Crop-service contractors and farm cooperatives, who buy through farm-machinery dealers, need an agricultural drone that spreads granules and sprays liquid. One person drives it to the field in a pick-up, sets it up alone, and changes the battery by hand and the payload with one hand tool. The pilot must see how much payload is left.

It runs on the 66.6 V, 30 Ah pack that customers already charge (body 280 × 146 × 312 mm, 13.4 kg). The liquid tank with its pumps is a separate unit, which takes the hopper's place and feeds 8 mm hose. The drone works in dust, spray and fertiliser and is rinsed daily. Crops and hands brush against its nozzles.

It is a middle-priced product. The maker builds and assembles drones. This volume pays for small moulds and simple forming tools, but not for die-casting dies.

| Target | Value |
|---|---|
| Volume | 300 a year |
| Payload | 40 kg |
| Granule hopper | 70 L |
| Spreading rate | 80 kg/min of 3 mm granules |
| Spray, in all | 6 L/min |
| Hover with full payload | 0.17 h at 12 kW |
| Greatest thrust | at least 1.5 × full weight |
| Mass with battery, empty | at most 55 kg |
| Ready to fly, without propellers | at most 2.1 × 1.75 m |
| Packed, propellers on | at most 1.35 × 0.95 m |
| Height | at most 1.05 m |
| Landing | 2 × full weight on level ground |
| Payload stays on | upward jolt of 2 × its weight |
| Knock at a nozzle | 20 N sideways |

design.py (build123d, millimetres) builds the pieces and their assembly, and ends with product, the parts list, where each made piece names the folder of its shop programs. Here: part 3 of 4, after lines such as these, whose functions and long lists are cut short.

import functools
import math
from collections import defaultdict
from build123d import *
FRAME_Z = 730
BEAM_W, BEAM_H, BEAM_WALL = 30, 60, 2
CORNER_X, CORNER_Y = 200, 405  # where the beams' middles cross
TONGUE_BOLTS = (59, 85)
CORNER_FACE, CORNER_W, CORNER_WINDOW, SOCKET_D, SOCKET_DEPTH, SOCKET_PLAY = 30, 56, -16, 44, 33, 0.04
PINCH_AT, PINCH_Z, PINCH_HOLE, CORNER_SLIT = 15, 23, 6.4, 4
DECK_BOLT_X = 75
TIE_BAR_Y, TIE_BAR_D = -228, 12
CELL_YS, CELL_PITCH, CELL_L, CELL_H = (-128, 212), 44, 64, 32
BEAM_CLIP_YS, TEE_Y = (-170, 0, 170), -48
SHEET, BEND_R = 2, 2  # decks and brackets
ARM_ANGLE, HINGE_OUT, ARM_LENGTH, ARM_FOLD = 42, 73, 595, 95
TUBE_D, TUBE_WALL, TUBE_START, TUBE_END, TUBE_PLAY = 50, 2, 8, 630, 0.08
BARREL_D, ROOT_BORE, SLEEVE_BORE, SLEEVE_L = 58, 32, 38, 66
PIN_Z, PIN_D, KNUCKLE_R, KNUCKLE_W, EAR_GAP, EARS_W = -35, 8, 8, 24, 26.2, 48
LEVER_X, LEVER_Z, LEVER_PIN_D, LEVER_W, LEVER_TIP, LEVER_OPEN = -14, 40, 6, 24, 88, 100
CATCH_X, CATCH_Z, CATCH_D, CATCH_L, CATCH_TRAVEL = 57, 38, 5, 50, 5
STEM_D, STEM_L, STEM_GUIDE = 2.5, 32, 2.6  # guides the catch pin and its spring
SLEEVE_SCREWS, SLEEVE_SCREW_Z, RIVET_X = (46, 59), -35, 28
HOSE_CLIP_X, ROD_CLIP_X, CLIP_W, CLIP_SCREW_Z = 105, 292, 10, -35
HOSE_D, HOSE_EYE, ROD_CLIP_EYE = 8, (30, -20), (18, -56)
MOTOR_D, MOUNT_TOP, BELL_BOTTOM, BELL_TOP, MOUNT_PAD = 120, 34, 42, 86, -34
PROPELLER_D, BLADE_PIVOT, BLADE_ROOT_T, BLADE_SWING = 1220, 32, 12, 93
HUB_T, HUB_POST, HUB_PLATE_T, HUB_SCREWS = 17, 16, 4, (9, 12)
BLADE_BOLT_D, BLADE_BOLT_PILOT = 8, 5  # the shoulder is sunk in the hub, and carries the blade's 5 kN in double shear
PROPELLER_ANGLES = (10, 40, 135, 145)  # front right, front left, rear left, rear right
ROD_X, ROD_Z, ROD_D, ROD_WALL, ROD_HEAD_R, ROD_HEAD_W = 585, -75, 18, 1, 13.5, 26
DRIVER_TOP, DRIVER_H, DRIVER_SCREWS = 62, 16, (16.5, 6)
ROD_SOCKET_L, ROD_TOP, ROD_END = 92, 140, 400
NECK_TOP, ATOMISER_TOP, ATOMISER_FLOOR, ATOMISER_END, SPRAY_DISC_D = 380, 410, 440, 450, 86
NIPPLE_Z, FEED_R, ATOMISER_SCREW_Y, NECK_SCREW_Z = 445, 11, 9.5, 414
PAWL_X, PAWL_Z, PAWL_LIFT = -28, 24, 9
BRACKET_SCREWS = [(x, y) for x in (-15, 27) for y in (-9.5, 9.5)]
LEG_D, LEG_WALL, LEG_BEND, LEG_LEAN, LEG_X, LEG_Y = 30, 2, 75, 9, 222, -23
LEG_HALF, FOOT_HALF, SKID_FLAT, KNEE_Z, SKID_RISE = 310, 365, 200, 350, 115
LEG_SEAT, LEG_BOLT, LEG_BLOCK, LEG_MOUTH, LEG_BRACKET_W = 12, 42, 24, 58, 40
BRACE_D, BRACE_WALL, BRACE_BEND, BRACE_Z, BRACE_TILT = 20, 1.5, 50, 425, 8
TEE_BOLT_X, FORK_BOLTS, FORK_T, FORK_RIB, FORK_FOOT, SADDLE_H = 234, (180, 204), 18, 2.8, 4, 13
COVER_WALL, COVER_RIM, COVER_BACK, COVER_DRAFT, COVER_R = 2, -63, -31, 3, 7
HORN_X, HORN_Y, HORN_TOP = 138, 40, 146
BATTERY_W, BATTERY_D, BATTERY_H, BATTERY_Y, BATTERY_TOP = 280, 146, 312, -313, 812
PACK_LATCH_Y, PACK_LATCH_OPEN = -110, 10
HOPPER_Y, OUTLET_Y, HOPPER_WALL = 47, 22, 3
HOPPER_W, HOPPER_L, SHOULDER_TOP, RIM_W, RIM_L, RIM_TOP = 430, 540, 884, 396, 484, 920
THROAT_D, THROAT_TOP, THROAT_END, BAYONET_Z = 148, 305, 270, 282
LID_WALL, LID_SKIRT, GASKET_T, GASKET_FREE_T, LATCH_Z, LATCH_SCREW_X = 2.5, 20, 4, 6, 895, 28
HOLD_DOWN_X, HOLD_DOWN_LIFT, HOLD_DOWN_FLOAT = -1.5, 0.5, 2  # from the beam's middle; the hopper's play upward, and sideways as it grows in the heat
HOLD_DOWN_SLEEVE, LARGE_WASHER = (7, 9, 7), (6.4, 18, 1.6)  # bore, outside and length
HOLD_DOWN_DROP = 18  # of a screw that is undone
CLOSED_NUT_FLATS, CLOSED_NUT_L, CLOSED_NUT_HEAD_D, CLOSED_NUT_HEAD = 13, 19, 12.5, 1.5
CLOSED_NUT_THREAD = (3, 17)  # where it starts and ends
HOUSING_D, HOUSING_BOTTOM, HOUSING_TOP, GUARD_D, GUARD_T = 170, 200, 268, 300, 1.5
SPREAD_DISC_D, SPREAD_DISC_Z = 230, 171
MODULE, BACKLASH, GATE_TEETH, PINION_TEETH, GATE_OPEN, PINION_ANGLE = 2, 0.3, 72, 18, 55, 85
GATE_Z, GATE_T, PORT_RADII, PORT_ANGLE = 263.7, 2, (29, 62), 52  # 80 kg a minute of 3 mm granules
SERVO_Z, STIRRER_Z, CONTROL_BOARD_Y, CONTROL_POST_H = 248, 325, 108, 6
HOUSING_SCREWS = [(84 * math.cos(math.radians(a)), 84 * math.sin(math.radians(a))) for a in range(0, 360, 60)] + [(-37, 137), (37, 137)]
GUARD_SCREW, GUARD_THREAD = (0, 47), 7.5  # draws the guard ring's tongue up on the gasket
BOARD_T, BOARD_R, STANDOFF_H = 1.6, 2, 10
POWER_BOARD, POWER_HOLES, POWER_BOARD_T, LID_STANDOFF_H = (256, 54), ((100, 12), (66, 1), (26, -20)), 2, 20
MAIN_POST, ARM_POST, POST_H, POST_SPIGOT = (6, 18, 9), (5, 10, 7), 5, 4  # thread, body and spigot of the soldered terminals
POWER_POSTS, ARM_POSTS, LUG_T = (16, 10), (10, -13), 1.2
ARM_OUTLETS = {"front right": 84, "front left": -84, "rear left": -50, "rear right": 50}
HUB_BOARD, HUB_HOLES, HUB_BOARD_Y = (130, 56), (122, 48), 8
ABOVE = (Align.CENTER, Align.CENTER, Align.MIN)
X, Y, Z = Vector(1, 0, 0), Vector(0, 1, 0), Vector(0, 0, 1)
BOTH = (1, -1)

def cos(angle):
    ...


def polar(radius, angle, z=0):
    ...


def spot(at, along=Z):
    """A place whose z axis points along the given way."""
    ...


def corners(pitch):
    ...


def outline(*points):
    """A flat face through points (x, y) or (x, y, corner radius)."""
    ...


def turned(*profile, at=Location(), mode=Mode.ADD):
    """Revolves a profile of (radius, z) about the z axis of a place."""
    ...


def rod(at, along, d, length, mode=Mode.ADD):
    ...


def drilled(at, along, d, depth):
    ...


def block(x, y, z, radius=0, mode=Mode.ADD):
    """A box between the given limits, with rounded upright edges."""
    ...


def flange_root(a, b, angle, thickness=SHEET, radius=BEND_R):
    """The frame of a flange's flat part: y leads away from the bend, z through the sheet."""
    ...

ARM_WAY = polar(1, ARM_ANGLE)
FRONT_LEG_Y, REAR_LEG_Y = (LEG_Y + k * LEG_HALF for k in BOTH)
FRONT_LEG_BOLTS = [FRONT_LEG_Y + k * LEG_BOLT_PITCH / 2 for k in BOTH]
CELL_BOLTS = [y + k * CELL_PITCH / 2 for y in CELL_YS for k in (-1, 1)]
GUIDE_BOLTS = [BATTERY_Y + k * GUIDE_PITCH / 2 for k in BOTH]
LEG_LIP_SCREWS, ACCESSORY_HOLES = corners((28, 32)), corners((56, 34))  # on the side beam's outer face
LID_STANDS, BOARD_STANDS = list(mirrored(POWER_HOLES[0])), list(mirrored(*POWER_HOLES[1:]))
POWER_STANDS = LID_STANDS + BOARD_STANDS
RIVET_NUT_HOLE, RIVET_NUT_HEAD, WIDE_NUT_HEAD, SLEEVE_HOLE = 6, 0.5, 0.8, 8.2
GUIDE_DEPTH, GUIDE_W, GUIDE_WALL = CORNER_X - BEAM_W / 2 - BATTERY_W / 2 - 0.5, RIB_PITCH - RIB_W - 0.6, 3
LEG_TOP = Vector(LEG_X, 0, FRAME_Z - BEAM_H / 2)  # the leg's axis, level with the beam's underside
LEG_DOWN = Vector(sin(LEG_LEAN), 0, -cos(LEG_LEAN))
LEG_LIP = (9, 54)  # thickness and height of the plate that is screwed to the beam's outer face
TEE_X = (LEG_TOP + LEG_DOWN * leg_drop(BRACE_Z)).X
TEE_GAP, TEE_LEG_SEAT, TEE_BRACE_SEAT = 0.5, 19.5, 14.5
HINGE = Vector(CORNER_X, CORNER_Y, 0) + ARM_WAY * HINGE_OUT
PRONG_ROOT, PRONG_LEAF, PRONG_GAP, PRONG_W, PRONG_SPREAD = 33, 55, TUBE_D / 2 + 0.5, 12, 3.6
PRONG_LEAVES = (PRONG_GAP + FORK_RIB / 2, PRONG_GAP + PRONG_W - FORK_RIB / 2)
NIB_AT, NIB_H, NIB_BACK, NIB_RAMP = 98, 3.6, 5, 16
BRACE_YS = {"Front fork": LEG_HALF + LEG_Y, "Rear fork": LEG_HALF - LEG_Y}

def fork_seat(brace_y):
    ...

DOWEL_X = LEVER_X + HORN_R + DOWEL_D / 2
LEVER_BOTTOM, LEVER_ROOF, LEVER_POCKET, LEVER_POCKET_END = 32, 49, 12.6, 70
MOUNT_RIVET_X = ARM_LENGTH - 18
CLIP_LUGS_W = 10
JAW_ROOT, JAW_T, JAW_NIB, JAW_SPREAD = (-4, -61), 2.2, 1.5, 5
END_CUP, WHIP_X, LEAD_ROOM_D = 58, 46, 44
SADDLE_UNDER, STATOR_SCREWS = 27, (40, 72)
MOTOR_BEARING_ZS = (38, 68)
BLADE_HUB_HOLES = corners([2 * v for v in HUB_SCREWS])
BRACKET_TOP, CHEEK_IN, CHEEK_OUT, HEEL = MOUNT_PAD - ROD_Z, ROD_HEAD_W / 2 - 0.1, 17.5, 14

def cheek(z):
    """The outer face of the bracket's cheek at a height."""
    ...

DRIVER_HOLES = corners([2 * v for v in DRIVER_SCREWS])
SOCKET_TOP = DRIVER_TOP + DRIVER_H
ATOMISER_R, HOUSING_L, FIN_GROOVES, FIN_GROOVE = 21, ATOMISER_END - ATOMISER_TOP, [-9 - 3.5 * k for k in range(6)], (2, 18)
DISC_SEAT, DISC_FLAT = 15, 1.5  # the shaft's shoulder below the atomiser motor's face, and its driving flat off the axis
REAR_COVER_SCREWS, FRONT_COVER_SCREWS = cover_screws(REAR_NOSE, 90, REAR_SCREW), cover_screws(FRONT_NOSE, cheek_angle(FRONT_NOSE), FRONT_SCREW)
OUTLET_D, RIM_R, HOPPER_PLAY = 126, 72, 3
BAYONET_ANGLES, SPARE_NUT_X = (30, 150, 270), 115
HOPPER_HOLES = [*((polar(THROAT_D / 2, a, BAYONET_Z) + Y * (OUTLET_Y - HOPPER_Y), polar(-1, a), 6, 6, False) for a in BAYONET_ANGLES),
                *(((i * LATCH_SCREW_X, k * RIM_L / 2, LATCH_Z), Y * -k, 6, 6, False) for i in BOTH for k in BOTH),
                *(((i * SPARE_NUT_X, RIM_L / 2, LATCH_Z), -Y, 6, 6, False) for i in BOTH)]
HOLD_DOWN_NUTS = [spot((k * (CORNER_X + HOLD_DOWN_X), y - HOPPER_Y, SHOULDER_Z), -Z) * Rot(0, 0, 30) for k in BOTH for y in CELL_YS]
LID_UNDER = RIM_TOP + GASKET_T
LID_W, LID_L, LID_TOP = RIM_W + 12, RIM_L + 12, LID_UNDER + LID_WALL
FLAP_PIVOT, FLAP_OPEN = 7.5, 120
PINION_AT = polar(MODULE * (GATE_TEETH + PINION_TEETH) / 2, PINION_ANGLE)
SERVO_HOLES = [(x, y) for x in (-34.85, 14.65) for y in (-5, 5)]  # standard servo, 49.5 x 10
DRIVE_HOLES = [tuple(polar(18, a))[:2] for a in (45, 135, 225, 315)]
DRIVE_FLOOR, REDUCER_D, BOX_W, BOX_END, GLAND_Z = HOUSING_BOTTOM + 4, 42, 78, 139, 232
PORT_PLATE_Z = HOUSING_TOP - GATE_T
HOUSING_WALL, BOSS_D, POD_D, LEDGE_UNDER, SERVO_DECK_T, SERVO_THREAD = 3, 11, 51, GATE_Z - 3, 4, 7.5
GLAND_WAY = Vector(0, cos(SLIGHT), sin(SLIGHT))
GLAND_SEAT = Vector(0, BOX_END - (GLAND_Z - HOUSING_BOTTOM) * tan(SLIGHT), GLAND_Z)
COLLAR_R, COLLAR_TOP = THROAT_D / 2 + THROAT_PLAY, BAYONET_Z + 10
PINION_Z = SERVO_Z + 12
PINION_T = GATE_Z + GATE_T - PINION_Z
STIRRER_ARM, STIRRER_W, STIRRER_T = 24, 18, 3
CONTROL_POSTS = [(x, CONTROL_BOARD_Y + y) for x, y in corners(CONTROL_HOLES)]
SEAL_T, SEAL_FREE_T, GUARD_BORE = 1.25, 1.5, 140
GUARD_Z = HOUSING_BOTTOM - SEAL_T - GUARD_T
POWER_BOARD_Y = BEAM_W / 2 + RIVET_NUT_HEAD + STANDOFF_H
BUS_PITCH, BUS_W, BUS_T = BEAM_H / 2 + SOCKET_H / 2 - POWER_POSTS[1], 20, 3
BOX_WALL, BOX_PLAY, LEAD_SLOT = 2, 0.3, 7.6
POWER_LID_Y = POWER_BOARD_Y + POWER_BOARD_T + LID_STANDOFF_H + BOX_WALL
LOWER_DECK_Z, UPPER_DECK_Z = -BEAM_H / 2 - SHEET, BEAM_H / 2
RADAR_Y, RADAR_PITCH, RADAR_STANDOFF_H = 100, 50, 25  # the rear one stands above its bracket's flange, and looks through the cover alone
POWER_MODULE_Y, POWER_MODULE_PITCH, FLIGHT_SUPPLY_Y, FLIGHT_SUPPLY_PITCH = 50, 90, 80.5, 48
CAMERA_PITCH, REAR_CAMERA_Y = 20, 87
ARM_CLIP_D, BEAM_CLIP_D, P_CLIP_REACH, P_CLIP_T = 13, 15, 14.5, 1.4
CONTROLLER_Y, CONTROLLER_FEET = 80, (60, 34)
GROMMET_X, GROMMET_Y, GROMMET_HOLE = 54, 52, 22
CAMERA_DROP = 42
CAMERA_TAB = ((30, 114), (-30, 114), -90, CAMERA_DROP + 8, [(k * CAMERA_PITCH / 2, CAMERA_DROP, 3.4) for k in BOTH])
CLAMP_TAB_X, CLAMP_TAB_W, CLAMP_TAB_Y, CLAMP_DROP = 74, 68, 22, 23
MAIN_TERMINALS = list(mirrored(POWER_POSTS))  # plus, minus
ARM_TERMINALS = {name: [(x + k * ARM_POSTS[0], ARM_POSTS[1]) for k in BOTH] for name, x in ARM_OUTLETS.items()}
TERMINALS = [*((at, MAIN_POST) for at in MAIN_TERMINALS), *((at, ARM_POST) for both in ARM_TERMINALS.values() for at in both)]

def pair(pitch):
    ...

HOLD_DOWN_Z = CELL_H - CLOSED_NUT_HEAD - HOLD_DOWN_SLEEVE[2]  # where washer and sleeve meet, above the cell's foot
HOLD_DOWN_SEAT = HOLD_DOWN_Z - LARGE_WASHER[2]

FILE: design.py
def make_load_cell():
    """A cased shear beam, bolted at both ends; the hopper's shoulder lies on its pad. The counterbored load hole lies in the live middle, so the hold-down is weighed with the hopper."""
    mouth = CLOSED_NUT_HEAD_D / 2 + HOLD_DOWN_FLOAT + CLOSED_NUT_HEAD
    with BuildPart() as part:
        block((-BEAM_W / 2, BEAM_W / 2 + 2), (-CELL_L / 2, CELL_L / 2), (0, CELL_H - 5), 3)
        chamfer(part.edges().group_by(Axis.Z)[-1], 2)
        block((-13, 6), (-22, 22), (CELL_H - 5, CELL_H), 3)
        turned((0, -mouth), (mouth, 0), (0, 0), at=Pos(HOLD_DOWN_X, 0, CELL_H), mode=Mode.SUBTRACT)  # leads the head of the hopper's nut over the screw
        drilled((HOLD_DOWN_X, 0, 0), Z, HOLD_DOWN_SLEEVE[1] + 2 * HOLD_DOWN_FLOAT, CELL_H)
        drilled((HOLD_DOWN_X, 0, 0), Z, LARGE_WASHER[1] + 2 * HOPPER_PLAY, HOLD_DOWN_Z + HOLD_DOWN_LIFT)
        for k in BOTH:
            drilled((0, k * CELL_PITCH / 2, 0), Z, 4, 12)
    return part.part


TEE_REACH, TEE_OFF, TEE_DROP, TEE_SOCKET = 22, 9, 13, 14


def make_hose_tee():
    """A push-in tee: its lug lies on z = 0, the run goes along y, and the tank's branch along x; that is plugged while the hopper is fitted."""
    with BuildPart() as part:
        block((-6, 12), (-6, 6), (0, 6), 3)
        rod((TEE_DROP, -TEE_REACH, TEE_OFF), Y, 15, 2 * TEE_REACH)
        rod((TEE_DROP, 0, TEE_OFF), X, 14, TEE_REACH)
        drilled((TEE_DROP, -TEE_REACH, TEE_OFF), Y, 6, 2 * TEE_REACH)
        drilled((TEE_DROP, 0, TEE_OFF), X, 5.5, TEE_REACH)
        drilled((TEE_DROP + TEE_REACH, 0, TEE_OFF), -X, HOSE_D, TEE_SOCKET)
        drilled((0, 0, 0), Z, 4.5, 6)
    return part.part


def make_blanking_plug():
    r = HOSE_D / 2
    with BuildPart() as part:
        turned((0, -TEE_SOCKET), (r - 0.5, -TEE_SOCKET), (r, 1 - TEE_SOCKET), (r, 8), (r + 1.5, 9), (r + 1.5, 12), (0, 12))
    return part.part


# ---------------------------------------------------------------- standard parts

CAP_HEADS = {3: (5.5, 2.5), 4: (7, 3), 5: (8.5, 4), 6: (10, 5)}  # head, key
BUTTON_HEADS = {3: (5.7, 2), 4: (7.6, 2.5), 5: (9.5, 3), 6: (10.5, 4)}
LOCK_NUTS = {3: (5.5, 2.4, 4), 4: (7, 3.2, 5), 5: (8, 4.7, 6.2), 6: (10, 5.2, 7), 8: (13, 6.8, 9.2)}  # flats, hexagon's height, height


def hexagon(flats):
    return outline(*(tuple(polar(flats / 2 / cos(30), a))[:2] for a in range(0, 360, 60)))


def screw(d, length, head, key):
    with BuildPart() as part:
        turned((0, -length), (0.38 * d, -length), (d / 2, 0.12 * d - length), (d / 2, 0), *head)
        extrude(Pos(0, 0, head[-1][1]) * hexagon(key), 0.55 * head[-1][1], dir=-Z, mode=Mode.SUBTRACT)
    return part.part


def make_cap_screw(d, length):
    head, key = CAP_HEADS[d]
    return screw(d, length, [(head / 2, 0), (head / 2, 0.9 * d), (0.45 * head, d), (0, d)], key)


def make_button_screw(d, length):
    head, key = BUTTON_HEADS[d]
    return screw(d, length, [(head / 2, 0), (head / 2, 0.08 * d), (0.4 * head, 0.34 * d), (0.62 * key, 0.55 * d), (0, 0.55 * d)], key)


def make_tapping_screw(d, length):
    with BuildPart() as part:
        turned((0, -length), (0.1 * d, -length), (d / 2, 0.8 * d - length), (d / 2, 0), (0.94 * d, 0), (0.94 * d, 0.48 * d), (0.62 * d, 0.83 * d), (0, 0.83 * d))
    return part.part


def make_spring_pin(d, length):
    """ISO 8752. Free, it is 0.4 larger; drawn as its hole squeezes it"""
    with BuildPart() as part:
        Cylinder((d + 0.04) / 2, length, align=ABOVE)
        chamfer(part.edges().filter_by(GeomType.CIRCLE), d / 10)
        drilled((0, 0, 0), Z, 0.6 * d, length)
    return part.part


def make_catch_stem():
    """A dowel pin whose knurled end bites into the catch pin."""
    r, knurl = STEM_D / 2, (STEM_D + 0.05) / 2
    with BuildPart() as part:
        turned((0, 0), (r - 0.3, 0), (knurl, 0.3), (knurl, CATCH_D), (r, CATCH_D + 0.5), (r, STEM_L - 0.3), (r - 0.3, STEM_L), (0, STEM_L))
    return part.part


def make_blade_bolt():
    """ISO 7379 shoulder screw; the shoulder seats on z = 0."""
    top, r = BLADE_BOLT_PILOT + HUB_POST + HUB_PLATE_T, (BLADE_BOLT_D - 0.04) / 2
    with BuildPart() as part:
        turned((0, -11), (2.4, -11), (3, -10.4), (3, -2.6), (2.3, -2.6), (2.3, 0), (r, 0), (r, top), (6.5, top), (6.5, top + 5), (6, top + 5.5), (0, top + 5.5))
        extrude(Pos(0, 0, top + 5.5) * hexagon(4), 3.3, dir=-Z, mode=Mode.SUBTRACT)
    return part.part


def make_lock_nut(d):
    flats, body, height = LOCK_NUTS[d]
    with BuildPart() as part:
        extrude(hexagon(flats), body)
        turned((0, body), (0.47 * flats, body), (0.4 * flats, height), (0, height))
        drilled((0, 0, 0), Z, d, height)
    return part.part


def make_standoff(d, length):
    with BuildPart() as part:
        extrude(hexagon(LOCK_NUTS[d][0]), length)
        drilled((0, 0, length), -Z, d, 10)
        drilled((0, 0, 0), Z, d, 10)
    return part.part


STUD_STANDOFFS, STANDOFF_THREAD = {STANDOFF_H: 8, LID_STANDOFF_H: 8, RADAR_STANDOFF_H: 6}, 7.5  # length: that of its stud


def make_stud_standoff(length):
    with BuildPart() as part:
        extrude(hexagon(LOCK_NUTS[3][0]), length)
        rod((0, 0, 0), -Z, 3, STUD_STANDOFFS[length])
        drilled((0, 0, length), -Z, 3, STANDOFF_THREAD)
    return part.part


def make_terminal_post(d, body, spigot):
    """Soldered into the board, so that its screw clamps metal on metal."""
    with BuildPart() as part:
        turned((d / 2, -POST_SPIGOT), (spigot / 2, -POST_SPIGOT), (spigot / 2, 0), (body / 2, 0), (body / 2, POST_H), (d / 2, POST_H))
    return part.part


def make_clinch_nut():
    with BuildPart() as part:
        turned((2, -0.9), (2.7, -0.9), (2.7, 0), (3.95, 0), (3.95, 2), (2, 2))
    return part.part


RIVET_NUTS = {3: (4.5, 8.5), 4: (5.5, 10)}  # where the thread starts and ends


def make_rivet_nut(d, brim=1.45, head=RIVET_NUT_HEAD):
    """Drawn before it is set."""
    r, (start, end) = d / 2, RIVET_NUTS[d]
    with BuildPart() as part:
        turned((r, -end), (r + 0.95, -end), (r + 0.95, -3), (r + 1, -3), (r + 1, 0), (r + brim, 0), (r + brim, head), (r + 0.35, head), (r + 0.35, -start), (r, -start))
    return part.part


def make_closed_nut():
    """M6, moulded into the hopper: the hexagon can't turn in the wall, and the groove keeps it from being drawn out.
    Its closed end keeps the granules off the thread and out of the load cell."""
    start, end = CLOSED_NUT_THREAD
    with BuildPart() as part:
        extrude(hexagon(CLOSED_NUT_FLATS), CLOSED_NUT_L, dir=-Z)
        turned((5, -10), (CLOSED_NUT_FLATS, -10), (CLOSED_NUT_FLATS, -6), (5, -6), mode=Mode.SUBTRACT)
        rod((0, 0, 0), Z, CLOSED_NUT_HEAD_D, CLOSED_NUT_HEAD)
        drilled((0, 0, CLOSED_NUT_HEAD), -Z, 7.2, CLOSED_NUT_HEAD + start)
        drilled((0, 0, 0), -Z, 6, end)
    return part.part


def make_blind_rivet():
    """Drawn before its tail is pulled."""
    with BuildPart() as part:
        turned((1, -10), (2.05, -10), (2.05, 0), (4, 0), (3, 1), (1, 1.3))
    return part.part


def make_hinge_bush():
    with BuildPart() as part:
        turned((4, -8.5), (4.6, -8.5), (5.02, -7.7), (5.02, 0), (7.5, 0), (7.5, 1), (4, 1))  # oversize for a 10 H7 seat
    return part.part


DAMPER_H, WAVE_T = 8, 0.5  # a wave washer, pressed flat


def make_damper():
    with BuildPart() as part:
        turned((1.5, 0), (4, 0), (4, DAMPER_H), (1.5, DAMPER_H), (1.5, DAMPER_H + 6), (0, DAMPER_H + 6), (0, 5), (1.5, 5))
    return part.part

def make_p_clip(d):
    """Its screw stands at the origin and the bundle runs along y."""
    with BuildPart() as part:
        block((-6, P_CLIP_REACH), (-5, 5), (0, 2 * P_CLIP_T))
        rod((P_CLIP_REACH, -5, d / 2 + P_CLIP_T), Y, d + 2 * P_CLIP_T, 10)
        drilled((P_CLIP_REACH, -5, d / 2 + P_CLIP_T), Y, d, 10)
        drilled((0, 0, 0), Z, 4.4, 5)
    return part.part


def make_grommet():
    r = GROMMET_HOLE / 2
    with BuildPart() as part:
        turned((r - 2, -2, 1.5), (r + 2.5, -2, 1.5), (r + 2.5, 0), (r, 0), (r, SHEET), (r + 2.5, SHEET), (r + 2.5, SHEET + 2, 1.5), (r - 2, SHEET + 2, 1.5))
    return part.part


def make_cable_gland():
    with BuildPart() as part:
        turned((0, -8), (6, -8), (6, 5.5), (8.3, 5.5), (8.3, 16), (6, 22), (0, 22))
        extrude(hexagon(15), 3.5)
        drilled((0, 0, -8), Z, 6.5, 30)
    return part.part


def make_gland_nut():
    with BuildPart() as part:
        extrude(hexagon(15), 3)
        drilled((0, 0, 0), Z, 12, 3)
    return part.part


# ---------------------------------------------------------------- places of all copies, in the order of assembly

# Screws that go into metal without a lock nut are set with threadlocker, the hose nipples with thread sealant
# Rivet nuts ("crimp") are upset behind their wall and clinch parts ("press") draw the sheet into their groove

PLACES, BODIES = defaultdict(list), defaultdict(list)
JOINS, JOINTS, STOPS, SPRINGS, DRIVES, COUPLES, LIMBS = [], [], [], [], [], [], []


class Bench:
    """Places copies in a frame of reference and on a body, and notes each as a step of the assembly."""

    def __init__(self, base=Location(), body="frame", steps=None):
        self.base, self.body, self.steps = base, body, [] if steps is None else steps

    def at(self, place=Location(), body=None):
        return Bench(self.base * place, body or self.body, self.steps)

    def aside(self, group, place=Location(), body=None):
        bench = Bench(self.base * place, body or self.body)
        self.steps.append({"group": group, "steps": bench.steps})
        return bench

    def point(self, *at):
        return [round(v, 3) for v in (self.base * Pos(*at)).position]

    def way(self, *along):
        return [round(v, 6) for v in (self.base * Pos(*along)).position - self.base.position]

    def copy(self, piece, place=Location(), body=None):
        PLACES[piece].append(self.base * place)
        name = f"{piece}-{len(PLACES[piece])}"
        BODIES[body or self.body].append(name)
        return name

    def bring(self, copies, way=Z, travel=60, **more):
        self.steps.append({"put": list(copies), "from": self.way(way), "travel": travel, **more})
        return copies

    def lead(self, copies, *moves):
        """Brings copies in round a corner; the moves go from their place outward."""
        self.steps.append({"put": list(copies), "path": [self.way(move) for move in moves]})

    def put(self, piece, place=Location(), way=Z, travel=60):
        return self.bring([self.copy(piece, place)], way, travel)[0]

    def fit(self, piece, points, out, travel=20):
        """Screws, nuts and the like, whose z axis points out of the work."""
        length = piece.rpartition("x")[2]
        return self.bring([self.copy(piece, spot(p, out)) for p in points], out, travel + (float(length) if length[0].isdigit() else 0))

    def joint(self, name, kind, on, at, axis, **more):
        JOINTS.append({"name": name, "type": kind, "on": on, "moves": name, "at": self.point(at), "axis": self.way(axis), **more})


def join(kind, base, *copies):
    JOINS.extend([copy, base, kind] for copy in copies)


def stop(joint, value, *between):
    STOPS.append({"joint": joint, "at": value, "between": list(between)})


TOP, UNDER, TEE_SEAT = BEAM_H / 2, -BEAM_H / 2, BEAM_W / 2 + RIVET_NUT_HEAD
FRONT, REAR = Pos(0, CORNER_Y, FRAME_Z), Pos(0, -CORNER_Y, FRAME_Z) * Rot(0, 0, 180)
ARMS = {"front right": (1, 1), "front left": (-1, 1), "rear left": (-1, -1), "rear right": (1, -1)}
HANDS = {1: "right", -1: "left"}


def arm_place(name):
    i, j = ARMS[name]
    return Location(Plane(origin=(i * HINGE.X, j * HINGE.Y, FRAME_Z), x_dir=(i * ARM_WAY.X, j * ARM_WAY.Y, 0), z_dir=Z))


def build_load_cell(seat, name):
    """The beam shuts the hold-down in. Undone, it drops onto the key's hole, with its tip below the pad."""
    cell = seat.aside(name)
    screw = cell.put("Hold-down screw", spot((HOLD_DOWN_X, 0, HOLD_DOWN_SEAT), -Z))  # with a nylon locking patch; 4 N m clamp washer and sleeve on the hopper's nut
    washer = cell.put("Large washer M6", Pos(HOLD_DOWN_X, 0, HOLD_DOWN_SEAT))
    sleeve = cell.put("Hold-down sleeve", Pos(HOLD_DOWN_X, 0, HOLD_DOWN_Z))
    cell.put("Load cell")
    seat.bring(["@" + name])
    return [screw, washer, sleeve]


def build_frame(line):
    hold_downs = []
    beams = line.bring([line.copy(f"Side beam {HANDS[k]}", Pos(k * CORNER_X, 0, FRAME_Z)) for k in BOTH])
    for k, side_beam in zip(BOTH, beams):
        side = line.at(Pos(k * CORNER_X, 0, FRAME_Z))
        for at, out in (*(((0, y, UNDER), -Z) for y in BEAM_CLIP_YS), ((k * BEAM_W / 2, TEE_Y, 0), X * k)):
            join("crimp", side_beam, *side.fit("Rivet nut M4", [at], out))
        side.fit("Short crush sleeve", [(k * (BEAM_W / 2 - BEAM_WALL), y, 0) for y in (GUIDE_BOLTS[0], TIE_BAR_Y)], X * -k, 40)
        side.fit("Crush sleeve", [(0, y, UNDER + BEAM_WALL) for y in CELL_BOLTS], Z, 70)
        side.put("Beam insert", Pos(0, FRONT_LEG_Y, 0) * Rot(0, 0, 90 - 90 * k), Y, 110)
    for name, place in (("front end", FRONT), ("rear end", REAR)):
        end = line.aside(name, place)
        end.put("Cross beam")
        end.fit("Crush sleeve", [(k * DECK_BOLT_X, 0, UNDER + BEAM_WALL) for k in BOTH], Z, 70)
        for k in BOTH:
            end.put("Corner", Pos(k * CORNER_X, 0, 0) * Rot(0, 90 - 90 * k, 0), X * k)
        xs = [k * (CORNER_X - t) for k in BOTH for t in TONGUE_BOLTS]
        end.fit("Cap screw M5x70", [(x, 0, TOP) for x in xs], Z)
        end.fit("Lock nut M5", [(x, 0, UNDER) for x in xs], -Z)
        line.at(place).bring(["@" + name], Y)
    line.put("Tie bar", spot((0, TIE_BAR_Y, FRAME_Z), X))
    for k in BOTH:
        side, turn = line.at(Pos(k * CORNER_X, 0, FRAME_Z)), Rot(0, 0, 90 - 90 * k)
        side.bring([side.copy("Leg bracket", Pos(0, y, UNDER) * turn) for y in (FRONT_LEG_Y, REAR_LEG_Y)], -Z)
        side.fit("Cap screw M5x70", [(0, y, TOP) for y in (*FRONT_LEG_BOLTS, *(j * (CORNER_Y - t) for j in BOTH for t in TONGUE_BOLTS))], Z)
        side.fit("Lock nut M5", [(0, CORNER_Y - t, UNDER) for t in TONGUE_BOLTS], -Z)
        side.put("Battery guide", Location(Plane(origin=(-k * BEAM_W / 2, BATTERY_Y, 0), x_dir=Y * -k, z_dir=X * -k)), X * -k, 20)
        side.fit("Button screw M5x40", [(k * BEAM_W / 2, y, 0) for y in (GUIDE_BOLTS[0], TIE_BAR_Y)], X * k)
        side.fit("Button screw M4x16", [(k * (BEAM_W / 2 + LEG_LIP[0]), leg + y, z) for leg in (FRONT_LEG_Y, REAR_LEG_Y) for y, z in LEG_LIP_SCREWS], X * k)
        for piece, y in zip(("Lock nut M5", "Button screw M5x12"), GUIDE_BOLTS):
            side.fit(piece, [(-k * (BEAM_W / 2 + GUIDE_WALL), y, 0)], X * -k, 50)
        for name, y in zip(("rear", "front"), CELL_YS):
            hold_downs += build_load_cell(side.at(Pos(0, y, TOP) * turn), f"{name} {HANDS[k]} load cell")
        side.fit("Cap screw M4x70", [(0, y, UNDER) for y in CELL_BOLTS], -Z)
        tee = side.put("Hose tee", Location(Plane(origin=(k * TEE_SEAT, TEE_Y, 0), x_dir=-Z, z_dir=X * k)), X * k, 20)
        side.fit("Button screw M4x16", [(k * (TEE_SEAT + 6), TEE_Y, 0)], X * k)
        join("press", tee, *side.fit("Blanking plug", [(k * (TEE_SEAT + TEE_OFF), TEE_Y, -TEE_DROP - TEE_REACH)], -Z))  # in the tee's O-ring and collet
    return hold_downs


def build_landing_gear(line):
    halves = [line.at(Pos(0, LEG_Y, 0) * Rot(0, 0, turn)) for turn in (0, 180)]
    for side in halves:
        side.put("Leg loop", Location(Plane(origin=LEG_TOP, x_dir=Y, z_dir=LEG_DOWN.cross(Y))), LEG_DOWN)
        for j in BOTH:
            middle = LEG_TOP + LEG_DOWN * LEG_BOLT + Y * j * LEG_HALF
            side.fit("Button screw M5x50", [middle + Y * j * LEG_BRACKET_W / 2], Y * j)
            side.fit("Lock nut M5", [middle - Y * j * LEG_BRACKET_W / 2], Y * -j)
    for half, fork in zip(halves, ("Front fork", "Rear fork")):
        end = half.at(Pos(0, LEG_HALF, BRACE_Z))
        for turn in (0, 180):
            shells = end.at(Rot(0, 0, turn))
            shells.bring([shells.copy(f"Tee shell {hand}", Pos(k * TEE_X, 0, 0) * Rot(90, 0, 0)) for k, hand in HANDS.items()], -Y, 30)
            if not turn:
                end.put("Brace", Rot(BRACE_TILT, 0, 0), Y, 40)
        for x, seat, bolt, nut in ((TEE_X, TEE_LEG_SEAT, "Button screw M5x50", "Lock nut M5"), (TEE_BOLT_X, TEE_BRACE_SEAT, "Cap screw M4x35", "Lock nut M4")):
            end.fit(bolt, [(k * x, seat, 0) for k in BOTH], Y)
            end.fit(nut, [(k * x, -seat, 0) for k in BOTH], -Y)
        for j in BOTH:
            end.bring([end.copy("Fork saddle", Pos(k * sum(FORK_BOLTS) / 2, j * SADDLE_H, 0) * Rot(90 * j, 0, 0)) for k in BOTH], Y * j, 20)
        end.bring([end.copy(fork, Pos(k * sum(FORK_BOLTS) / 2, 0, 0) * Rot(0, 90 - 90 * k, 0) * fork_seat(BRACE_YS[fork])) for k in BOTH], Y, 20)
        end.fit("Cap screw M4x40", [(k * x, -SADDLE_H, 0) for k in BOTH for x in FORK_BOLTS], -Y)
        end.lead([end.copy("Lock nut M4", spot((k * x, SADDLE_H + FORK_FOOT + 0.12, 0), Y)) for k in BOTH for x in FORK_BOLTS], Y * 10.2, Z * 30)


POWER_BOARD_PLACE, POST_TOP = Location(Plane(origin=(0, POWER_BOARD_Y, 0), x_dir=-X, z_dir=Y)), POWER_BOARD_T + POST_H
DECK_TOP, SMA_PITCH = UPPER_DECK_Z + SHEET, 14
MODULES = {"Radio": Vector(99, 44, DECK_TOP), "RTK receiver": Vector(-92, 52, DECK_TOP)}
CAMERA_PLACE = Pos(0, 0, LOWER_DECK_Z) * flange_root(*CAMERA_TAB[:3]) * Pos(0, CAMERA_DROP, SHEET)


def clamp_seat(name):
    """Where the clip of an arm's leads is screwed to the rear bracket."""
    side = -ARMS[name][0]
    return Location(Plane(origin=(side * P_CLIP_REACH - ARM_OUTLETS[name], CLAMP_TAB_Y + BEND_R + SHEET, LOWER_DECK_Z - BEND_R - CLAMP_DROP), x_dir=X * -side, z_dir=Y))


def build_electrics(line):
    rear = line.at(REAR)
    bracket = rear.aside("rear bracket")
    sheet = bracket.put("Rear bracket", Pos(0, 0, LOWER_DECK_Z))
    for seat in REAR_COVER_SCREWS:
        join("press", sheet, *bracket.fit("Clinch nut M4", [seat.origin - seat.z_dir * (COVER_WALL + SHEET)], -seat.z_dir))
    for name in ARMS:
        join("press", sheet, *bracket.at(clamp_seat(name)).fit("Clinch nut M4", [(0, 0, -SHEET)], -Z))
    bracket.put("Camera", Pos(0, REAR_CAMERA_Y, LOWER_DECK_Z) * Rot(180, 0, 0), -Z)
    bracket.fit("Button screw M3x8", [(x, REAR_CAMERA_Y, UNDER) for x, _ in pair(CAMERA_PITCH)], Z)
    radar = bracket.aside("rear radar", Pos(0, RADAR_Y, UNDER + RADAR_STANDOFF_H))
    radar.put("Obstacle radar")
    radar.fit(f"Stud standoff M3x{RADAR_STANDOFF_H}", pair(RADAR_PITCH), -Z)
    bracket.bring(["@rear radar"])
    bracket.fit("Button screw M3x8", [(x, RADAR_Y, LOWER_DECK_Z) for x, _ in pair(RADAR_PITCH)], -Z)
    board = rear.at(POWER_BOARD_PLACE)
    join("crimp", "Cross beam-2", *board.fit("Rivet nut M3", [(x, y, -STANDOFF_H - RIVET_NUT_HEAD) for x, y in POWER_STANDS], Z))
    board.fit(f"Stud standoff M3x{STANDOFF_H}", [(x, y, -STANDOFF_H) for x, y in POWER_STANDS], Z)
    posts = board.aside("power board")
    laminate = posts.put("Power board")
    join("solder", laminate, *posts.bring([posts.copy(f"Terminal post M{size[0]}", Pos(*at, POWER_BOARD_T)) for at, size in TERMINALS], Z, 20))
    board.bring(["@power board"])
    board.fit("Button screw M3x8", [(x, y, POWER_BOARD_T) for x, y in BOARD_STANDS], Z)
    board.fit(f"Stud standoff M3x{LID_STANDOFF_H}", [(x, y, POWER_BOARD_T) for x, y in LID_STANDS], Z)
    rear.put("Battery socket", Pos(0, 0, TOP))
    board.bring([board.copy("Bus bar", Pos(x, y + BUS_PITCH / 2, POST_TOP)) for x, y in MAIN_TERMINALS])
    for piece, z in (("Wave washer M6", POST_TOP + BUS_T), ("Button screw M6x12", POST_TOP + BUS_T + WAVE_T)):
        board.fit(piece, [(x, y + rise, z) for x, y in MAIN_TERMINALS for rise in (0, BUS_PITCH)], Z)
    rear.bring(["@rear bracket"], -Z, 80)
    rear.fit("Cap screw M5x75", [(k * DECK_BOLT_X, 0, TOP + 5) for k in BOTH], Z)
    rear.fit("Lock nut M5", [(k * DECK_BOLT_X, 0, LOWER_DECK_Z) for k in BOTH], -Z)

    front = line.at(FRONT)
    lower = front.aside("lower deck")
    lower.put("Lower deck", Pos(0, 0, LOWER_DECK_Z))
    lower.at(CAMERA_PLACE).put("Camera")
    lower.at(CAMERA_PLACE).fit("Button screw M3x8", [(x, 0, -SHEET) for x, _ in pair(CAMERA_PITCH)], -Z)
    lower.put("Obstacle radar", Pos(0, RADAR_Y, UNDER))
    lower.fit("Button screw M3x8", [(x, RADAR_Y, LOWER_DECK_Z) for x, _ in pair(RADAR_PITCH)], -Z)
    lower.put("Flight supply", Pos(0, FLIGHT_SUPPLY_Y, UNDER))
    lower.fit("Button screw M3x8", [(x, FLIGHT_SUPPLY_Y, LOWER_DECK_Z) for x, _ in pair(FLIGHT_SUPPLY_PITCH)], -Z)
    lower.put("Power module", Pos(0, POWER_MODULE_Y, UNDER))
    lower.put("Terrain radar", Pos(0, POWER_MODULE_Y, LOWER_DECK_Z) * Rot(180, 0, 0), -Z)
    lower.fit("Cap screw M3x10", [(x, POWER_MODULE_Y, LOWER_DECK_Z - 2) for x, _ in pair(POWER_MODULE_PITCH)], -Z)
    upper = front.aside("upper deck")
    sheet = upper.put("Upper deck", Pos(0, 0, UPPER_DECK_Z))
    for seat in FRONT_COVER_SCREWS:
        join("press", sheet, *upper.fit("Clinch nut M4", [seat.origin - seat.z_dir * (COVER_WALL + SHEET)], -seat.z_dir))
    upper.fit("Grommet", [(k * GROMMET_X, GROMMET_Y, UPPER_DECK_Z) for k in BOTH], Z)
    posts = [(x, HUB_BOARD_Y + y) for x, y in corners(HUB_HOLES)]
    join("press", sheet, *upper.bring([upper.copy("Clinch standoff M3x10", Pos(x, y, UPPER_DECK_Z)) for x, y in posts], -Z, 20))
    upper.put("Hub board", Pos(0, HUB_BOARD_Y, UPPER_DECK_Z + STANDOFF_H))
    upper.fit("Button screw M3x6", [(x, y, UPPER_DECK_Z + STANDOFF_H + BOARD_T) for x, y in posts], Z)
    feet = [(x, CONTROLLER_Y + y) for x, y in corners(CONTROLLER_FEET)]
    pilot = upper.aside("flight controller")
    pilot.put("Flight controller", Pos(0, CONTROLLER_Y, DECK_TOP + DAMPER_H))
    pilot.bring([pilot.copy("Damper", Pos(x, y, DECK_TOP)) for x, y in feet], -Z, 20)
    upper.bring(["@flight controller"])
    upper.fit("Button screw M3x6", [(x, y, UPPER_DECK_Z) for x, y in feet], -Z)
    for module, at in MODULES.items():  # on double-sided foam tape
        join("glue", sheet, upper.put(module, Pos(at)))
    upper.fit("Standoff M4x60", [(k * HORN_X, HORN_Y, DECK_TOP) for k in BOTH], Z)
    upper.fit("Button screw M4x8", [(k * HORN_X, HORN_Y, UPPER_DECK_Z) for k in BOTH], -Z)
    upper.fit("RTK aerial", [(k * HORN_X, HORN_Y, DECK_TOP + 60) for k in BOTH], Z)
    front.bring(["@lower deck"], -Z, 80)
    front.bring(["@upper deck"], Z, 60)
    front.fit("Cap screw M5x75", [(k * DECK_BOLT_X, 0, DECK_TOP) for k in BOTH], Z)
    front.fit("Lock nut M5", [(k * DECK_BOLT_X, 0, LOWER_DECK_Z) for k in BOTH], -Z)


def sprung_jaw(name, number):
    """The rod clip's jaw gives way to the rod."""
    clip, (x, y) = Bench(PLACES["Rod clip"][number - 1]), JAW_ROOT
    LIMBS.append({"name": f"{name} jaw", "of": f"Rod clip-{number}", "box": [[-20, -90, -CLIP_W], [0, y, CLIP_W]], "at": clip.point(x, y, 0), "axis": clip.way(-Z), "range": [0, JAW_SPREAD]})
    return {f"{name} jaw": JAW_SPREAD}


def build_rod(arm, name):
    """The nozzle rod with its atomiser, and the bracket and pawl that carry it."""
    pivot, rod_body, spinner, pawl_body = arm.at(Pos(ROD_X, 0, ROD_Z)), f"{name} rod", f"{name} atomiser", f"{name} pawl"
    bench = pivot.aside(rod_body, body=rod_body)
    bench.put("Atomiser housing", Pos(0, 0, -ATOMISER_TOP))
    motor = bench.bring([bench.copy("Atomiser motor", Pos(0, 0, -ATOMISER_FLOOR)), bench.copy("Atomiser shaft", Pos(0, 0, -ATOMISER_FLOOR), spinner)], Z, 70)
    bench.fit("Button screw M3x14", [(0, k * ATOMISER_SCREW_Y, -ATOMISER_END) for k in BOTH], -Z)
    bench.put("Hose nipple", Pos(ATOMISER_R, 0, -NIPPLE_Z), X, 15)
    bench.at(body=spinner).put("Spray disc", Pos(0, 0, -ATOMISER_FLOOR - DISC_SEAT), -Z, 25)
    bench.at(body=spinner).fit("Lock nut M4", [(0, 0, -ATOMISER_FLOOR - DISC_SEAT - 5.5)], -Z)
    neck = bench.put("Atomiser neck", Pos(0, 0, -ATOMISER_TOP))
    for k in BOTH:
        bench.fit("Cap screw M3x10", [(0, k * ATOMISER_R, -NECK_SCREW_Z)], Y * k)
    tube = bench.put("Rod tube", Pos(0, 0, -ROD_END))
    join("glue", tube, neck, bench.put("Rod socket", Pos(0, 0, -SOCKET_TOP)))
    bench.put("Atomiser driver", Pos(0, 0, -DRIVER_TOP))
    knuckle = bench.put("Rod knuckle", Rot(90, 0, 0))
    for k in BOTH:
        bench.lead([bench.copy("Cap screw M3x25", Pos(x, y, 4 - DRIVER_TOP)) for x, y in DRIVER_HOLES if k * x > 0], Z * 27, X * 20 * k)

    bracket = pivot.put("Rod bracket", way=-Z, travel=20)
    pivot.fit("Cap screw M3x10", [(x, y, BRACKET_TOP - 4) for x, y in BRACKET_SCREWS], -Z)
    spring = pivot.put("Pawl spring", Pos(0, 0, PAWL_Z + 2), -Z, 70)
    pawl = pivot.at(body=pawl_body).put("Rod pawl", Pos(PAWL_X, 0, PAWL_Z) * Rot(90, 0, 0), -Z, 60)
    pivot.lead(["@" + rod_body], Vector(-2.2, 0, -5), Z * -40)  # the last move runs along the tooth's flanks
    for x, z in ((PAWL_X, PAWL_Z), (0, 0)):
        pivot.fit("Button screw M5x45", [(x, cheek(z) + 0.03, z)], Y)
        pivot.fit("Lock nut M5", [(x, -cheek(z) - 0.03, z)], -Y)
    pivot.joint(pawl_body, "hinge", arm.body, (PAWL_X, 0, PAWL_Z), -Y, range=[0, PAWL_LIFT])
    pivot.joint(rod_body, "hinge", arm.body, (0, 0, 0), Y, range=[0, 90], after={pawl_body: PAWL_LIFT, **sprung_jaw(name, len(PLACES["Rod clip"]))}, holds_by=[pawl, knuckle])
    pivot.joint(spinner, "hinge", rod_body, (0, 0, -ATOMISER_FLOOR), Z)
    SPRINGS.append({"copy": spring, "from": [arm.body, pivot.point(0, 0, BRACKET_TOP)], "to": [pawl_body, pivot.point(0, 0, PAWL_Z + 2)]})
    DRIVES.append({"joint": spinner, "by": motor, "rated": 0.1, "peak": 0.2, "speed": 90000})
    stop(pawl_body, PAWL_LIFT, pawl, bracket)
    stop(rod_body, 0, knuckle, bracket)
    return tube


def folded_blades(name):
    """The rotor's and blades' angles at which both blades lie along the arm, leading edges facing the same way."""
    (i, j), angle = ARMS[name], PROPELLER_ANGLES[list(ARMS).index(name)]
    heading = math.degrees(math.atan2(j * ARM_WAY.Y, i * ARM_WAY.X))
    return {f"{name} rotor": (heading + 90 - angle + 180) % 360 - 180, f"{name} blade 1": 90, f"{name} blade 2": -90}


def sprung_prongs(name):
    """The fork's two prongs give way to the arm tube. Each is a parallelogram, whose two leaves bend alike at their own roots."""
    i, j = ARMS[name]
    piece, number = "Front fork" if j > 0 else "Rear fork", 1 if i == j else 2
    fork = Bench(PLACES[piece][number - 1])
    root, middle = PRONG_ROOT + FORK_RIB, PRONG_GAP + PRONG_W / 2
    for k, which in zip(BOTH, ("inner", "outer")):
        for y, edge, kind in zip(PRONG_LEAVES, (middle - PRONG_W, middle + PRONG_W), ("nib", "back")):
            low, high = sorted((k * middle, k * edge))
            LIMBS.append({"name": f"{name} {which} prong {kind} leaf", "of": f"{piece}-{number}", "box": [[root, low, -FORK_T], [NIB_AT + NIB_RAMP + 1, high, FORK_T]],
                          "at": fork.point(root, k * y, 0), "axis": fork.way(Z * k), "range": [0, PRONG_SPREAD]})
        LIMBS[-2]["after"] = {LIMBS[-1]["name"]: PRONG_SPREAD}
    return f"{piece}-{number}", {limb["name"]: PRONG_SPREAD for limb in LIMBS[-4:]}


def connect_arm(line, name):
    """Once its leads are laid, their lugs are screwed to the power board and the clips are closed round them."""
    (i, j), board = ARMS[name], line.at(REAR * POWER_BOARD_PLACE)
    for piece, z in (("Wave washer M5", POST_TOP + LUG_T), ("Button screw M5x10", POST_TOP + LUG_T + WAVE_T)):
        board.fit(piece, [(x, y, z) for x, y in ARM_TERMINALS[name]], Z)
    under_beam = [Pos(i * CORNER_X, y, FRAME_Z + UNDER - RIVET_NUT_HEAD) * Rot(0, 0, 90 - 90 * i) * Rot(0, 180, 0) for y in BEAM_CLIP_YS if j > 0]
    for d, seat in ((ARM_CLIP_D, REAR * clamp_seat(name)), *((BEAM_CLIP_D, seat) for seat in under_beam)):
        line.at(seat).put(f"P-clip {d}", travel=20)
        line.at(seat).fit("Button screw M4x16" if d == BEAM_CLIP_D else "Button screw M4x8", [(0, 0, 2 * P_CLIP_T)], Z)


def build_arm(line, name):
    (i, j), body, latch, catch, rotor = ARMS[name], f"{name} arm", f"{name} latch", f"{name} catch", f"{name} rotor"
    hinge = line.at(arm_place(name))
    root = hinge.put("Hinge root", way=X, travel=40)
    for piece, side in (("Cap screw M6x65", -i * j), ("Lock nut M6", i * j)):
        hinge.fit(piece, [(PINCH_AT - HINGE_OUT, side * CORNER_W / 2, k * PINCH_Z) for k in BOTH], Y * side)

    arm = hinge.aside(body, body=body)
    sleeve = arm.put("Hinge sleeve")
    tube = arm.put("Arm tube", way=X, travel=70)
    arm.fit("Cap screw M4x22", [(x, KNUCKLE_W / 2, SLEEVE_SCREW_Z) for x in SLEEVE_SCREWS], Y)
    clips = []
    for piece, x in (("Hose clip", HOSE_CLIP_X), ("Rod clip", ROD_CLIP_X)):  # the hose's eye faces the side beam
        clips.append(arm.put(piece, Location(Plane(origin=(x, 0, 0), x_dir=Y * -i * j, z_dir=X * -i * j)), X, TUBE_END - x + 20))
        arm.fit("Button screw M3x16", [(x, -i * j * CLIP_LUGS_W / 2, CLIP_SCREW_Z)], Y * -i * j)
        arm.fit("Lock nut M3", [(x, i * j * CLIP_LUGS_W / 2, CLIP_SCREW_Z)], Y * i * j)
    drive = arm.at(Pos(ARM_LENGTH, 0, 0))
    mount, controller, lamp = drive.bring([drive.copy("Drive mount"), drive.copy("Speed controller"), drive.copy("Front lamp" if j > 0 else "Rear lamp", spot((END_CUP, 0, 0), X))], X, 280)
    stator, bell, *_ = drive.bring([drive.copy("Motor stator"), drive.copy("Motor bell", propeller_turn(name), rotor), *(drive.copy("Motor bearing", Pos(0, 0, z)) for z in MOTOR_BEARING_ZS)])
    drive.fit("Button screw M5x12", [(x, y, SADDLE_UNDER) for x, y in corners(STATOR_SCREWS)], -Z, 70)
    join("clamp", tube, sleeve, mount, controller, *clips)
    join("glue", mount, lamp)
    for k in BOTH:
        join("press", sleeve, *arm.fit("Hinge bush", [(0, k * KNUCKLE_W / 2, PIN_Z)], Y * k))
        for x, held in ((RIVET_X, sleeve), (MOUNT_RIVET_X, mount)):
            join("press", held, *arm.fit("Blind rivet", [(x, k * BARREL_D / 2, 0)], Y * k))  # pulled, so that it fills its hole and swells behind the tube
    rod_tube = build_rod(arm, name)
    stop(f"{name} rod", 90, rod_tube, clips[1])
    if i == j:
        drive.fit("Whip aerial", [(WHIP_X, 0, MOUNT_PAD)], -Z)

    hinge.bring(["@" + body], X, 30)
    connect_arm(line, name)
    lever_bench = hinge.aside(latch, body=latch)
    lever = lever_bench.put("Latch lever")
    dowel = lever_bench.put("Spring pin 6x24", spot((DOWEL_X, -LEVER_W / 2, LEVER_Z), Y), Y)
    slider = lever_bench.at(body=catch)
    catch_pin = slider.put("Catch pin", Pos(CATCH_X, 0, CATCH_Z) * Rot(90, 0, 90), Y)
    spring = lever_bench.put("Catch spring", spot((CATCH_X + CATCH_D / 2, 0, CATCH_Z), X), -Z, 20)
    join("press", catch_pin, slider.put("Dowel pin 2.5x32", spot((CATCH_X - 2, 0, CATCH_Z), X), X))
    join("press", lever, dowel)
    hinge.lead(["@" + latch], X * CATCH_TRAVEL, Z * 40)
    for pin, x, z, width, washer, thick, bolt in (("Hinge pin", 0, PIN_Z, EARS_W, "Washer M5", 1, "Button screw M5x10"), ("Lever pin", LEVER_X, LEVER_Z, LEVER_W, "Washer M4", 0.8, "Button screw M4x8")):
        hinge.fit(pin, [(x, width / 2, z)], Y, width + 10)
        hinge.fit(washer, [(x, -width / 2 - 0.2, z)], -Y)
        hinge.fit(bolt, [(x, -width / 2 - 0.2 - thick, z)], -Y)

    fork, spread = sprung_prongs(name)
    hinge.joint(latch, "hinge", "frame", (LEVER_X, 0, LEVER_Z), -Y, range=[0, LEVER_OPEN], after={catch: CATCH_TRAVEL}, holds_by=[catch_pin, sleeve])
    hinge.joint(catch, "slide", latch, (CATCH_X, 0, CATCH_Z), X, range=[0, CATCH_TRAVEL])
    hinge.joint(body, "hinge", "frame", (0, 0, PIN_Z), Y, range=[0, ARM_FOLD], holds_by=[dowel, sleeve],
                after={catch: CATCH_TRAVEL, latch: LEVER_OPEN, f"{name} pawl": PAWL_LIFT, f"{name} rod": 90, **folded_blades(name), **spread})
    drive.joint(rotor, "hinge", body, (0, 0, BELL_TOP), Z)
    SPRINGS.append({"copy": spring, "from": [latch, hinge.point(LEVER_POCKET_END, 0, CATCH_Z)], "to": [catch, hinge.point(CATCH_X + CATCH_D / 2, 0, CATCH_Z)]})
    DRIVES.append({"joint": rotor, "by": [stator, bell], "rated": 12, "peak": 24, "speed": 18000})
    stop(body, ARM_FOLD, rod_tube, fork)
    stop(latch, LEVER_OPEN, lever, root)
    for end in (0, CATCH_TRAVEL):
        stop(catch, end, catch_pin, lever)


def propeller_turn(name):
    return Rot(0, 0, 90 - folded_blades(name)[f"{name} rotor"])


def build_propeller(line, name):
    (i, j), rotor = ARMS[name], f"{name} rotor"
    hub = line.at(arm_place(name) * Pos(ARM_LENGTH, 0, BELL_TOP) * propeller_turn(name), rotor)
    hub.put("Blade hub")
    washer = 1.6
    for number, turn in ((1, 0), (2, 180)):
        seat, body = hub.at(Rot(0, 0, turn) * Pos(BLADE_PIVOT, 0, HUB_T)), f"{name} blade {number}"
        under = seat.put("Blade washer", travel=25)
        blade = seat.at(body=body).put("Blade CCW" if i == j else "Blade CW", Pos(0, 0, washer + BLADE_ROOT_T / 2), travel=25)
        seat.put("Blade washer", Pos(0, 0, washer + BLADE_ROOT_T), travel=15)
        seat.put("Wave washer M8", Pos(0, 0, 2 * washer + BLADE_ROOT_T), travel=15)
        seat.joint(body, "hinge", rotor, (0, 0, 0), Z, range=[-BLADE_SWING, BLADE_SWING], holds_by=[under, blade])
    hub.put("Hub plate", Pos(0, 0, HUB_T + HUB_POST), travel=15)
    hub.fit("Cap screw M4x45", [(x, y, HUB_T + HUB_POST + HUB_PLATE_T) for x, y in BLADE_HUB_HOLES], Z)
    hub.fit("Blade bolt", [(k * BLADE_PIVOT, 0, HUB_T - BLADE_BOLT_PILOT) for k in BOTH], Z, 45)

def build_spreader(bench):
    housing = bench.put("Spreader housing")
    drive, fast, slow = bench.bring([bench.copy("Spreader drive"), bench.copy("Disc shaft", body="disc"), bench.copy("Stirrer shaft", body="stirrer")], Z, 120)
    bench.fit("Button screw M4x10", [(x, y, HOUSING_BOTTOM) for x, y in DRIVE_HOLES], -Z)
    join("glue", housing, bench.put("Pod lid", Pos(0, 0, LEDGE_UNDER), travel=100))  # bedded in sealant, as the servo is in its window
    seat = bench.at(Pos(PINION_AT + Z * SERVO_Z))
    timed = Rot(0, 0, PINION_ANGLE + 180 / PINION_TEETH)
    servo = seat.bring([seat.copy("Gate servo"), seat.copy("Servo output", timed, "pinion")])
    seat.fit("Tapping screw 2.9x9.5", [(x, y, 2.5) for x, y in SERVO_HOLES], Z)
    bench.fit("Cable gland", [GLAND_SEAT], GLAND_WAY)
    bench.fit("Gland nut", [GLAND_SEAT - GLAND_WAY * HOUSING_WALL], -GLAND_WAY, 10)
    gate = bench.at(body="gate").put("Gate", Pos(0, 0, GATE_Z), travel=90)
    wheel = bench.at(Pos(PINION_AT + Z * PINION_Z), "pinion")
    pinion = wheel.put("Gate pinion", timed, travel=20)
    wheel.fit("Button screw M3x6", [(0, 0, PINION_T)], Z)
    bench.put("Port plate", Pos(0, 0, PORT_PLATE_Z), travel=90)
    bench.put("Spreader collar", travel=90)
    guard = bench.aside("guard ring")
    ring_copy = guard.put("Guard ring", Pos(0, 0, GUARD_Z))
    join("press", ring_copy, *guard.bring([guard.copy("Clinch standoff M3x6", Pos(x, y, GUARD_Z)) for x, y in CONTROL_POSTS], -Z, 20))
    guard.put("Spreader board", Pos(0, CONTROL_BOARD_Y, GUARD_Z + CONTROL_POST_H))
    guard.fit("Button screw M3x6", [(x, y, GUARD_Z + CONTROL_POST_H + BOARD_T) for x, y in CONTROL_POSTS], Z)
    bench.put("Housing gasket", Pos(0, 0, HOUSING_BOTTOM - SEAL_T), -Z)
    bench.bring(["@guard ring"], -Z)
    bench.fit("Cap screw M4x80", [(x, y, GUARD_Z) for x, y in HOUSING_SCREWS], -Z)
    bench.fit("Lock nut M4", [(x, y, THROAT_END) for x, y in HOUSING_SCREWS], Z)
    bench.fit("Tapping screw 2.9x9.5", [(*GUARD_SCREW, GUARD_Z)], -Z)
    bench.at(body="disc").put("Spreading disc", Pos(0, 0, SPREAD_DISC_Z), -Z)
    bench.at(body="disc").fit("Lock nut M8", [(0, 0, SPREAD_DISC_Z)], -Z)
    bench.at(body="stirrer").put("Stirrer", Pos(0, 0, STIRRER_Z))
    bench.at(body="stirrer").fit("Lock nut M8", [(0, 0, STIRRER_Z + STIRRER_T)], Z)
    bench.joint("disc", "hinge", "frame", (0, 0, DRIVE_FLOOR), Z)
    bench.joint("stirrer", "hinge", "frame", (0, 0, GATE_Z), Z)
    bench.joint("gate", "hinge", "frame", (0, 0, GATE_Z), Z, range=[0, GATE_OPEN])
    wheel.joint("pinion", "hinge", "frame", (0, 0, 0), Z)
    COUPLES.extend([{"follows": "stirrer", "drive": "disc", "ratio": 1 / 19, "between": [slow, fast], "unit": True},
                    {"follows": "pinion", "drive": "gate", "ratio": -GATE_TEETH / PINION_TEETH, "between": [pinion, gate]}])
    DRIVES.extend([{"joint": "disc", "by": [drive, fast], "rated": 2.5, "peak": 4, "speed": 6600}, {"joint": "gate", "by": servo, "rated": 3, "peak": 7.5, "speed": 110}])


def build_hopper(line, hold_downs):
    bench = line.aside("hopper", Pos(0, HOPPER_Y, 0))
    hopper = bench.put("Hopper")
    for at, along, *_ in HOPPER_HOLES:
        join("crimp", hopper, *bench.fit("Wide rivet nut M4", [at], -along))
    join("press", hopper, *bench.bring([bench.copy("Closed nut M6", place) for place in HOLD_DOWN_NUTS], -Z, 40))  # they lie in the mould, and the plastic shrinks onto them
    build_spreader(bench.aside("spreader", Pos(0, OUTLET_Y - HOPPER_Y, 0)))
    bench.bring(["@spreader"], -Z, 90)
    for angle in BAYONET_ANGLES:
        bench.fit("Button screw M4x16", [polar(COLLAR_R + 3.12, angle, BAYONET_Z) + Y * (OUTLET_Y - HOPPER_Y)], polar(1, angle))
    top = bench.aside("lid", body="lid")
    lid = top.put("Hopper lid", Pos(0, 0, LID_TOP - LID_SKIRT))
    join("glue", lid, top.put("Lid gasket", Pos(0, 0, LID_UNDER - GASKET_FREE_T), -Z))
    bench.bring(["@lid"])
    for name, turn in (("front flap", 0), ("rear flap", 180)):
        latch = bench.at(Rot(0, 0, turn) * Pos(0, RIM_L / 2 + WIDE_NUT_HEAD, LATCH_Z))
        parts = latch.bring([latch.copy("Lid latch base"), latch.copy("Lid latch flap", body=name)], Y, 30)
        latch.fit("Button screw M4x16", [(k * LATCH_SCREW_X, 3, 0) for k in BOTH], Y)
        latch.joint(name, "hinge", "frame", (0, FLAP_PIVOT, 0), -X, range=[0, FLAP_OPEN], holds_by=parts)
    bench.joint("lid", "slide", "frame", (0, 0, LID_TOP), Z, range=[0, 80], loose=True, after={"front flap": FLAP_OPEN, "rear flap": FLAP_OPEN})
    line.bring(["@hopper"], Z, 760, aside={name: [0, 0, -HOLD_DOWN_DROP] for name in hold_downs})  # lowered over the dropped screws, which are then run up into its nuts


def build_aircraft():
    line = Bench()
    hold_downs = build_frame(line)
    build_landing_gear(line)
    build_electrics(line)
    for name in ARMS:
        build_arm(line, name)
    rear = line.at(REAR)
    rear.lead([rear.copy("Power box")], Y * (POWER_LID_Y - BOX_WALL - BEAM_W / 2 + 0.5), Z * 90)
    rear.fit("Button screw M3x8", [(x, POWER_LID_Y, z) for x, z in LID_STANDS], Y)
    build_hopper(line, hold_downs)
    for piece, place, seats in (("Front cover", FRONT, FRONT_COVER_SCREWS), ("Rear cover", REAR, REAR_COVER_SCREWS)):
        line.put(piece, place, travel=220)
        for seat in seats:
            line.at(place).fit("Button screw M4x8", [seat.origin], seat.z_dir)
    for name in ARMS:
        build_propeller(line, name)
    pack = line.at(Pos(0, BATTERY_Y, BATTERY_TOP), "battery")
    case, _, latch = pack.bring([pack.copy("Battery"), pack.copy("Battery strap"), pack.copy("Battery latch", Pos(0, PACK_LATCH_Y, 0), "battery latch")], Z, 450)
    pack.joint("battery", "slide", "frame", (0, 0, 0), Z, range=[0, 340], comes_out=True, after={"battery latch": PACK_LATCH_OPEN}, holds_by="hand")
    pack.joint("battery latch", "hinge", "battery", (0, PACK_LATCH_Y, 0), -X, range=[0, PACK_LATCH_OPEN], holds_by=[case, latch])
    stop("battery", 0, case, "Battery guide-1")
    return line.steps


# ---------------------------------------------------------------- wiring
#
# Rail          Source                                             Feeds
# VBAT, 66.6 V  battery, switched by its own button; 180 A in      socket, bus bars and power board; by two screwed lugs and 10 mm2 leads each arm's speed controller, and
#               hover, 250 A in a climb, 390 A for seconds         from it the motor's three phases, the lamp and, by its 4 A outlet, the atomiser's driver
# VFC, 66.6 V   power board, fuse 2 A, along the left beam         flight supply, whose 24 V feed the flight controller alone
# VAUX, 66.6 V  power board, fuse 3 A, along the right beam        power module, whose 24 V 5 A feed the hub board
# VLOAD, 66.6 V power board, fuse 10 A, by the payload connector   spreader board; from there the disc's drive, and at 5 V the gate's servo
# +24V_J4..J12  hub board, a 1 A fuse for each socket              flight controller's second input, radio, RTK receiver, front and terrain radars, front camera, load cells
# +24V_REAR     hub board, fuse 1 A, in the trunk cable            power board; from there, each by a 0.5 A fuse, rear radar and rear camera
# Each motor has its own screened PWM line from the flight controller. CAN1 joins radio, RTK receiver and radars, all under the covers. CAN2 joins what lies outside: payload,
# load cells, cameras, battery, atomisers and the motors' telemetry. Both run at 250 kbit/s, which bears these stubs, and end in 120 ohms on the two main boards.

BUS_COLOURS, BRAID = ("red", "yellow", "green", "black"), "red braid"
CORE_COLOURS = ("white", "brown", "grey", "pink", "black", "yellow", "green", "blue", "violet", "red")
QUAD, SCREENED = ("4x0.14 PUR cable", 3.9), {2: ("2x0.34 screened cable", 5.1), 4: ("4x0.14 screened cable", 4.4), 10: ("10x0.14 screened cable", 5.9)}  # twisted in pairs
BRAID_X, BRAID_Z = CORNER_X - P_CLIP_REACH, FRAME_Z + UNDER - RIVET_NUT_HEAD - BEAM_CLIP_D / 2 - P_CLIP_T
WINDOW_X = CORNER_WINDOW - HINGE_OUT
CUT = {  # free lengths between holds, run by run
    "front right arm": [35, 35, 51, 53, 170, 175, 173, 173, 1090, 90, 350, 90, 520], "front left arm": [35, 35, 51, 53, 170, 175, 173, 173, 1090, 90, 400, 90, 250, 205],
    "rear right arm": [35, 35, 51, 1070], "rear left arm": [35, 35, 51, 1070],
    **{f"{name} motor": [22] for name in ARMS},
    **{f"{name} atomiser lead": [200] for name in ARMS},
    **{f"{name} atomiser motor": [380] for name in ARMS},
    **{f"{name} hose": [565 if j > 0 else 471, 196, 425, 103, 92, 100] for name, (_, j) in ARMS.items()},
    "flight controller": [75], "radio": [95], "RTK receiver": [110], "obstacle radar": [210], "camera": [285], "terrain radar": [260],
    "24 V supply": [140], "flight supply": [115], "outputs": [55], "rear radar": [115], "rear camera": [120], "battery link": [50],
    "right load cells' link": [100, 155], "left load cells' link": [100, 155], "right load cells": [110, 205], "left load cells": [110, 205],
    "RTK aerial 1": [275], "RTK aerial 2": [125], "front right aerial": [940], "rear left aerial": [545, 434, 1025], "front video": [150], "rear video": [365, 434, 445],
    "spreader": [345, 75], "spreader drive": [125], "gate servo": [70],
}
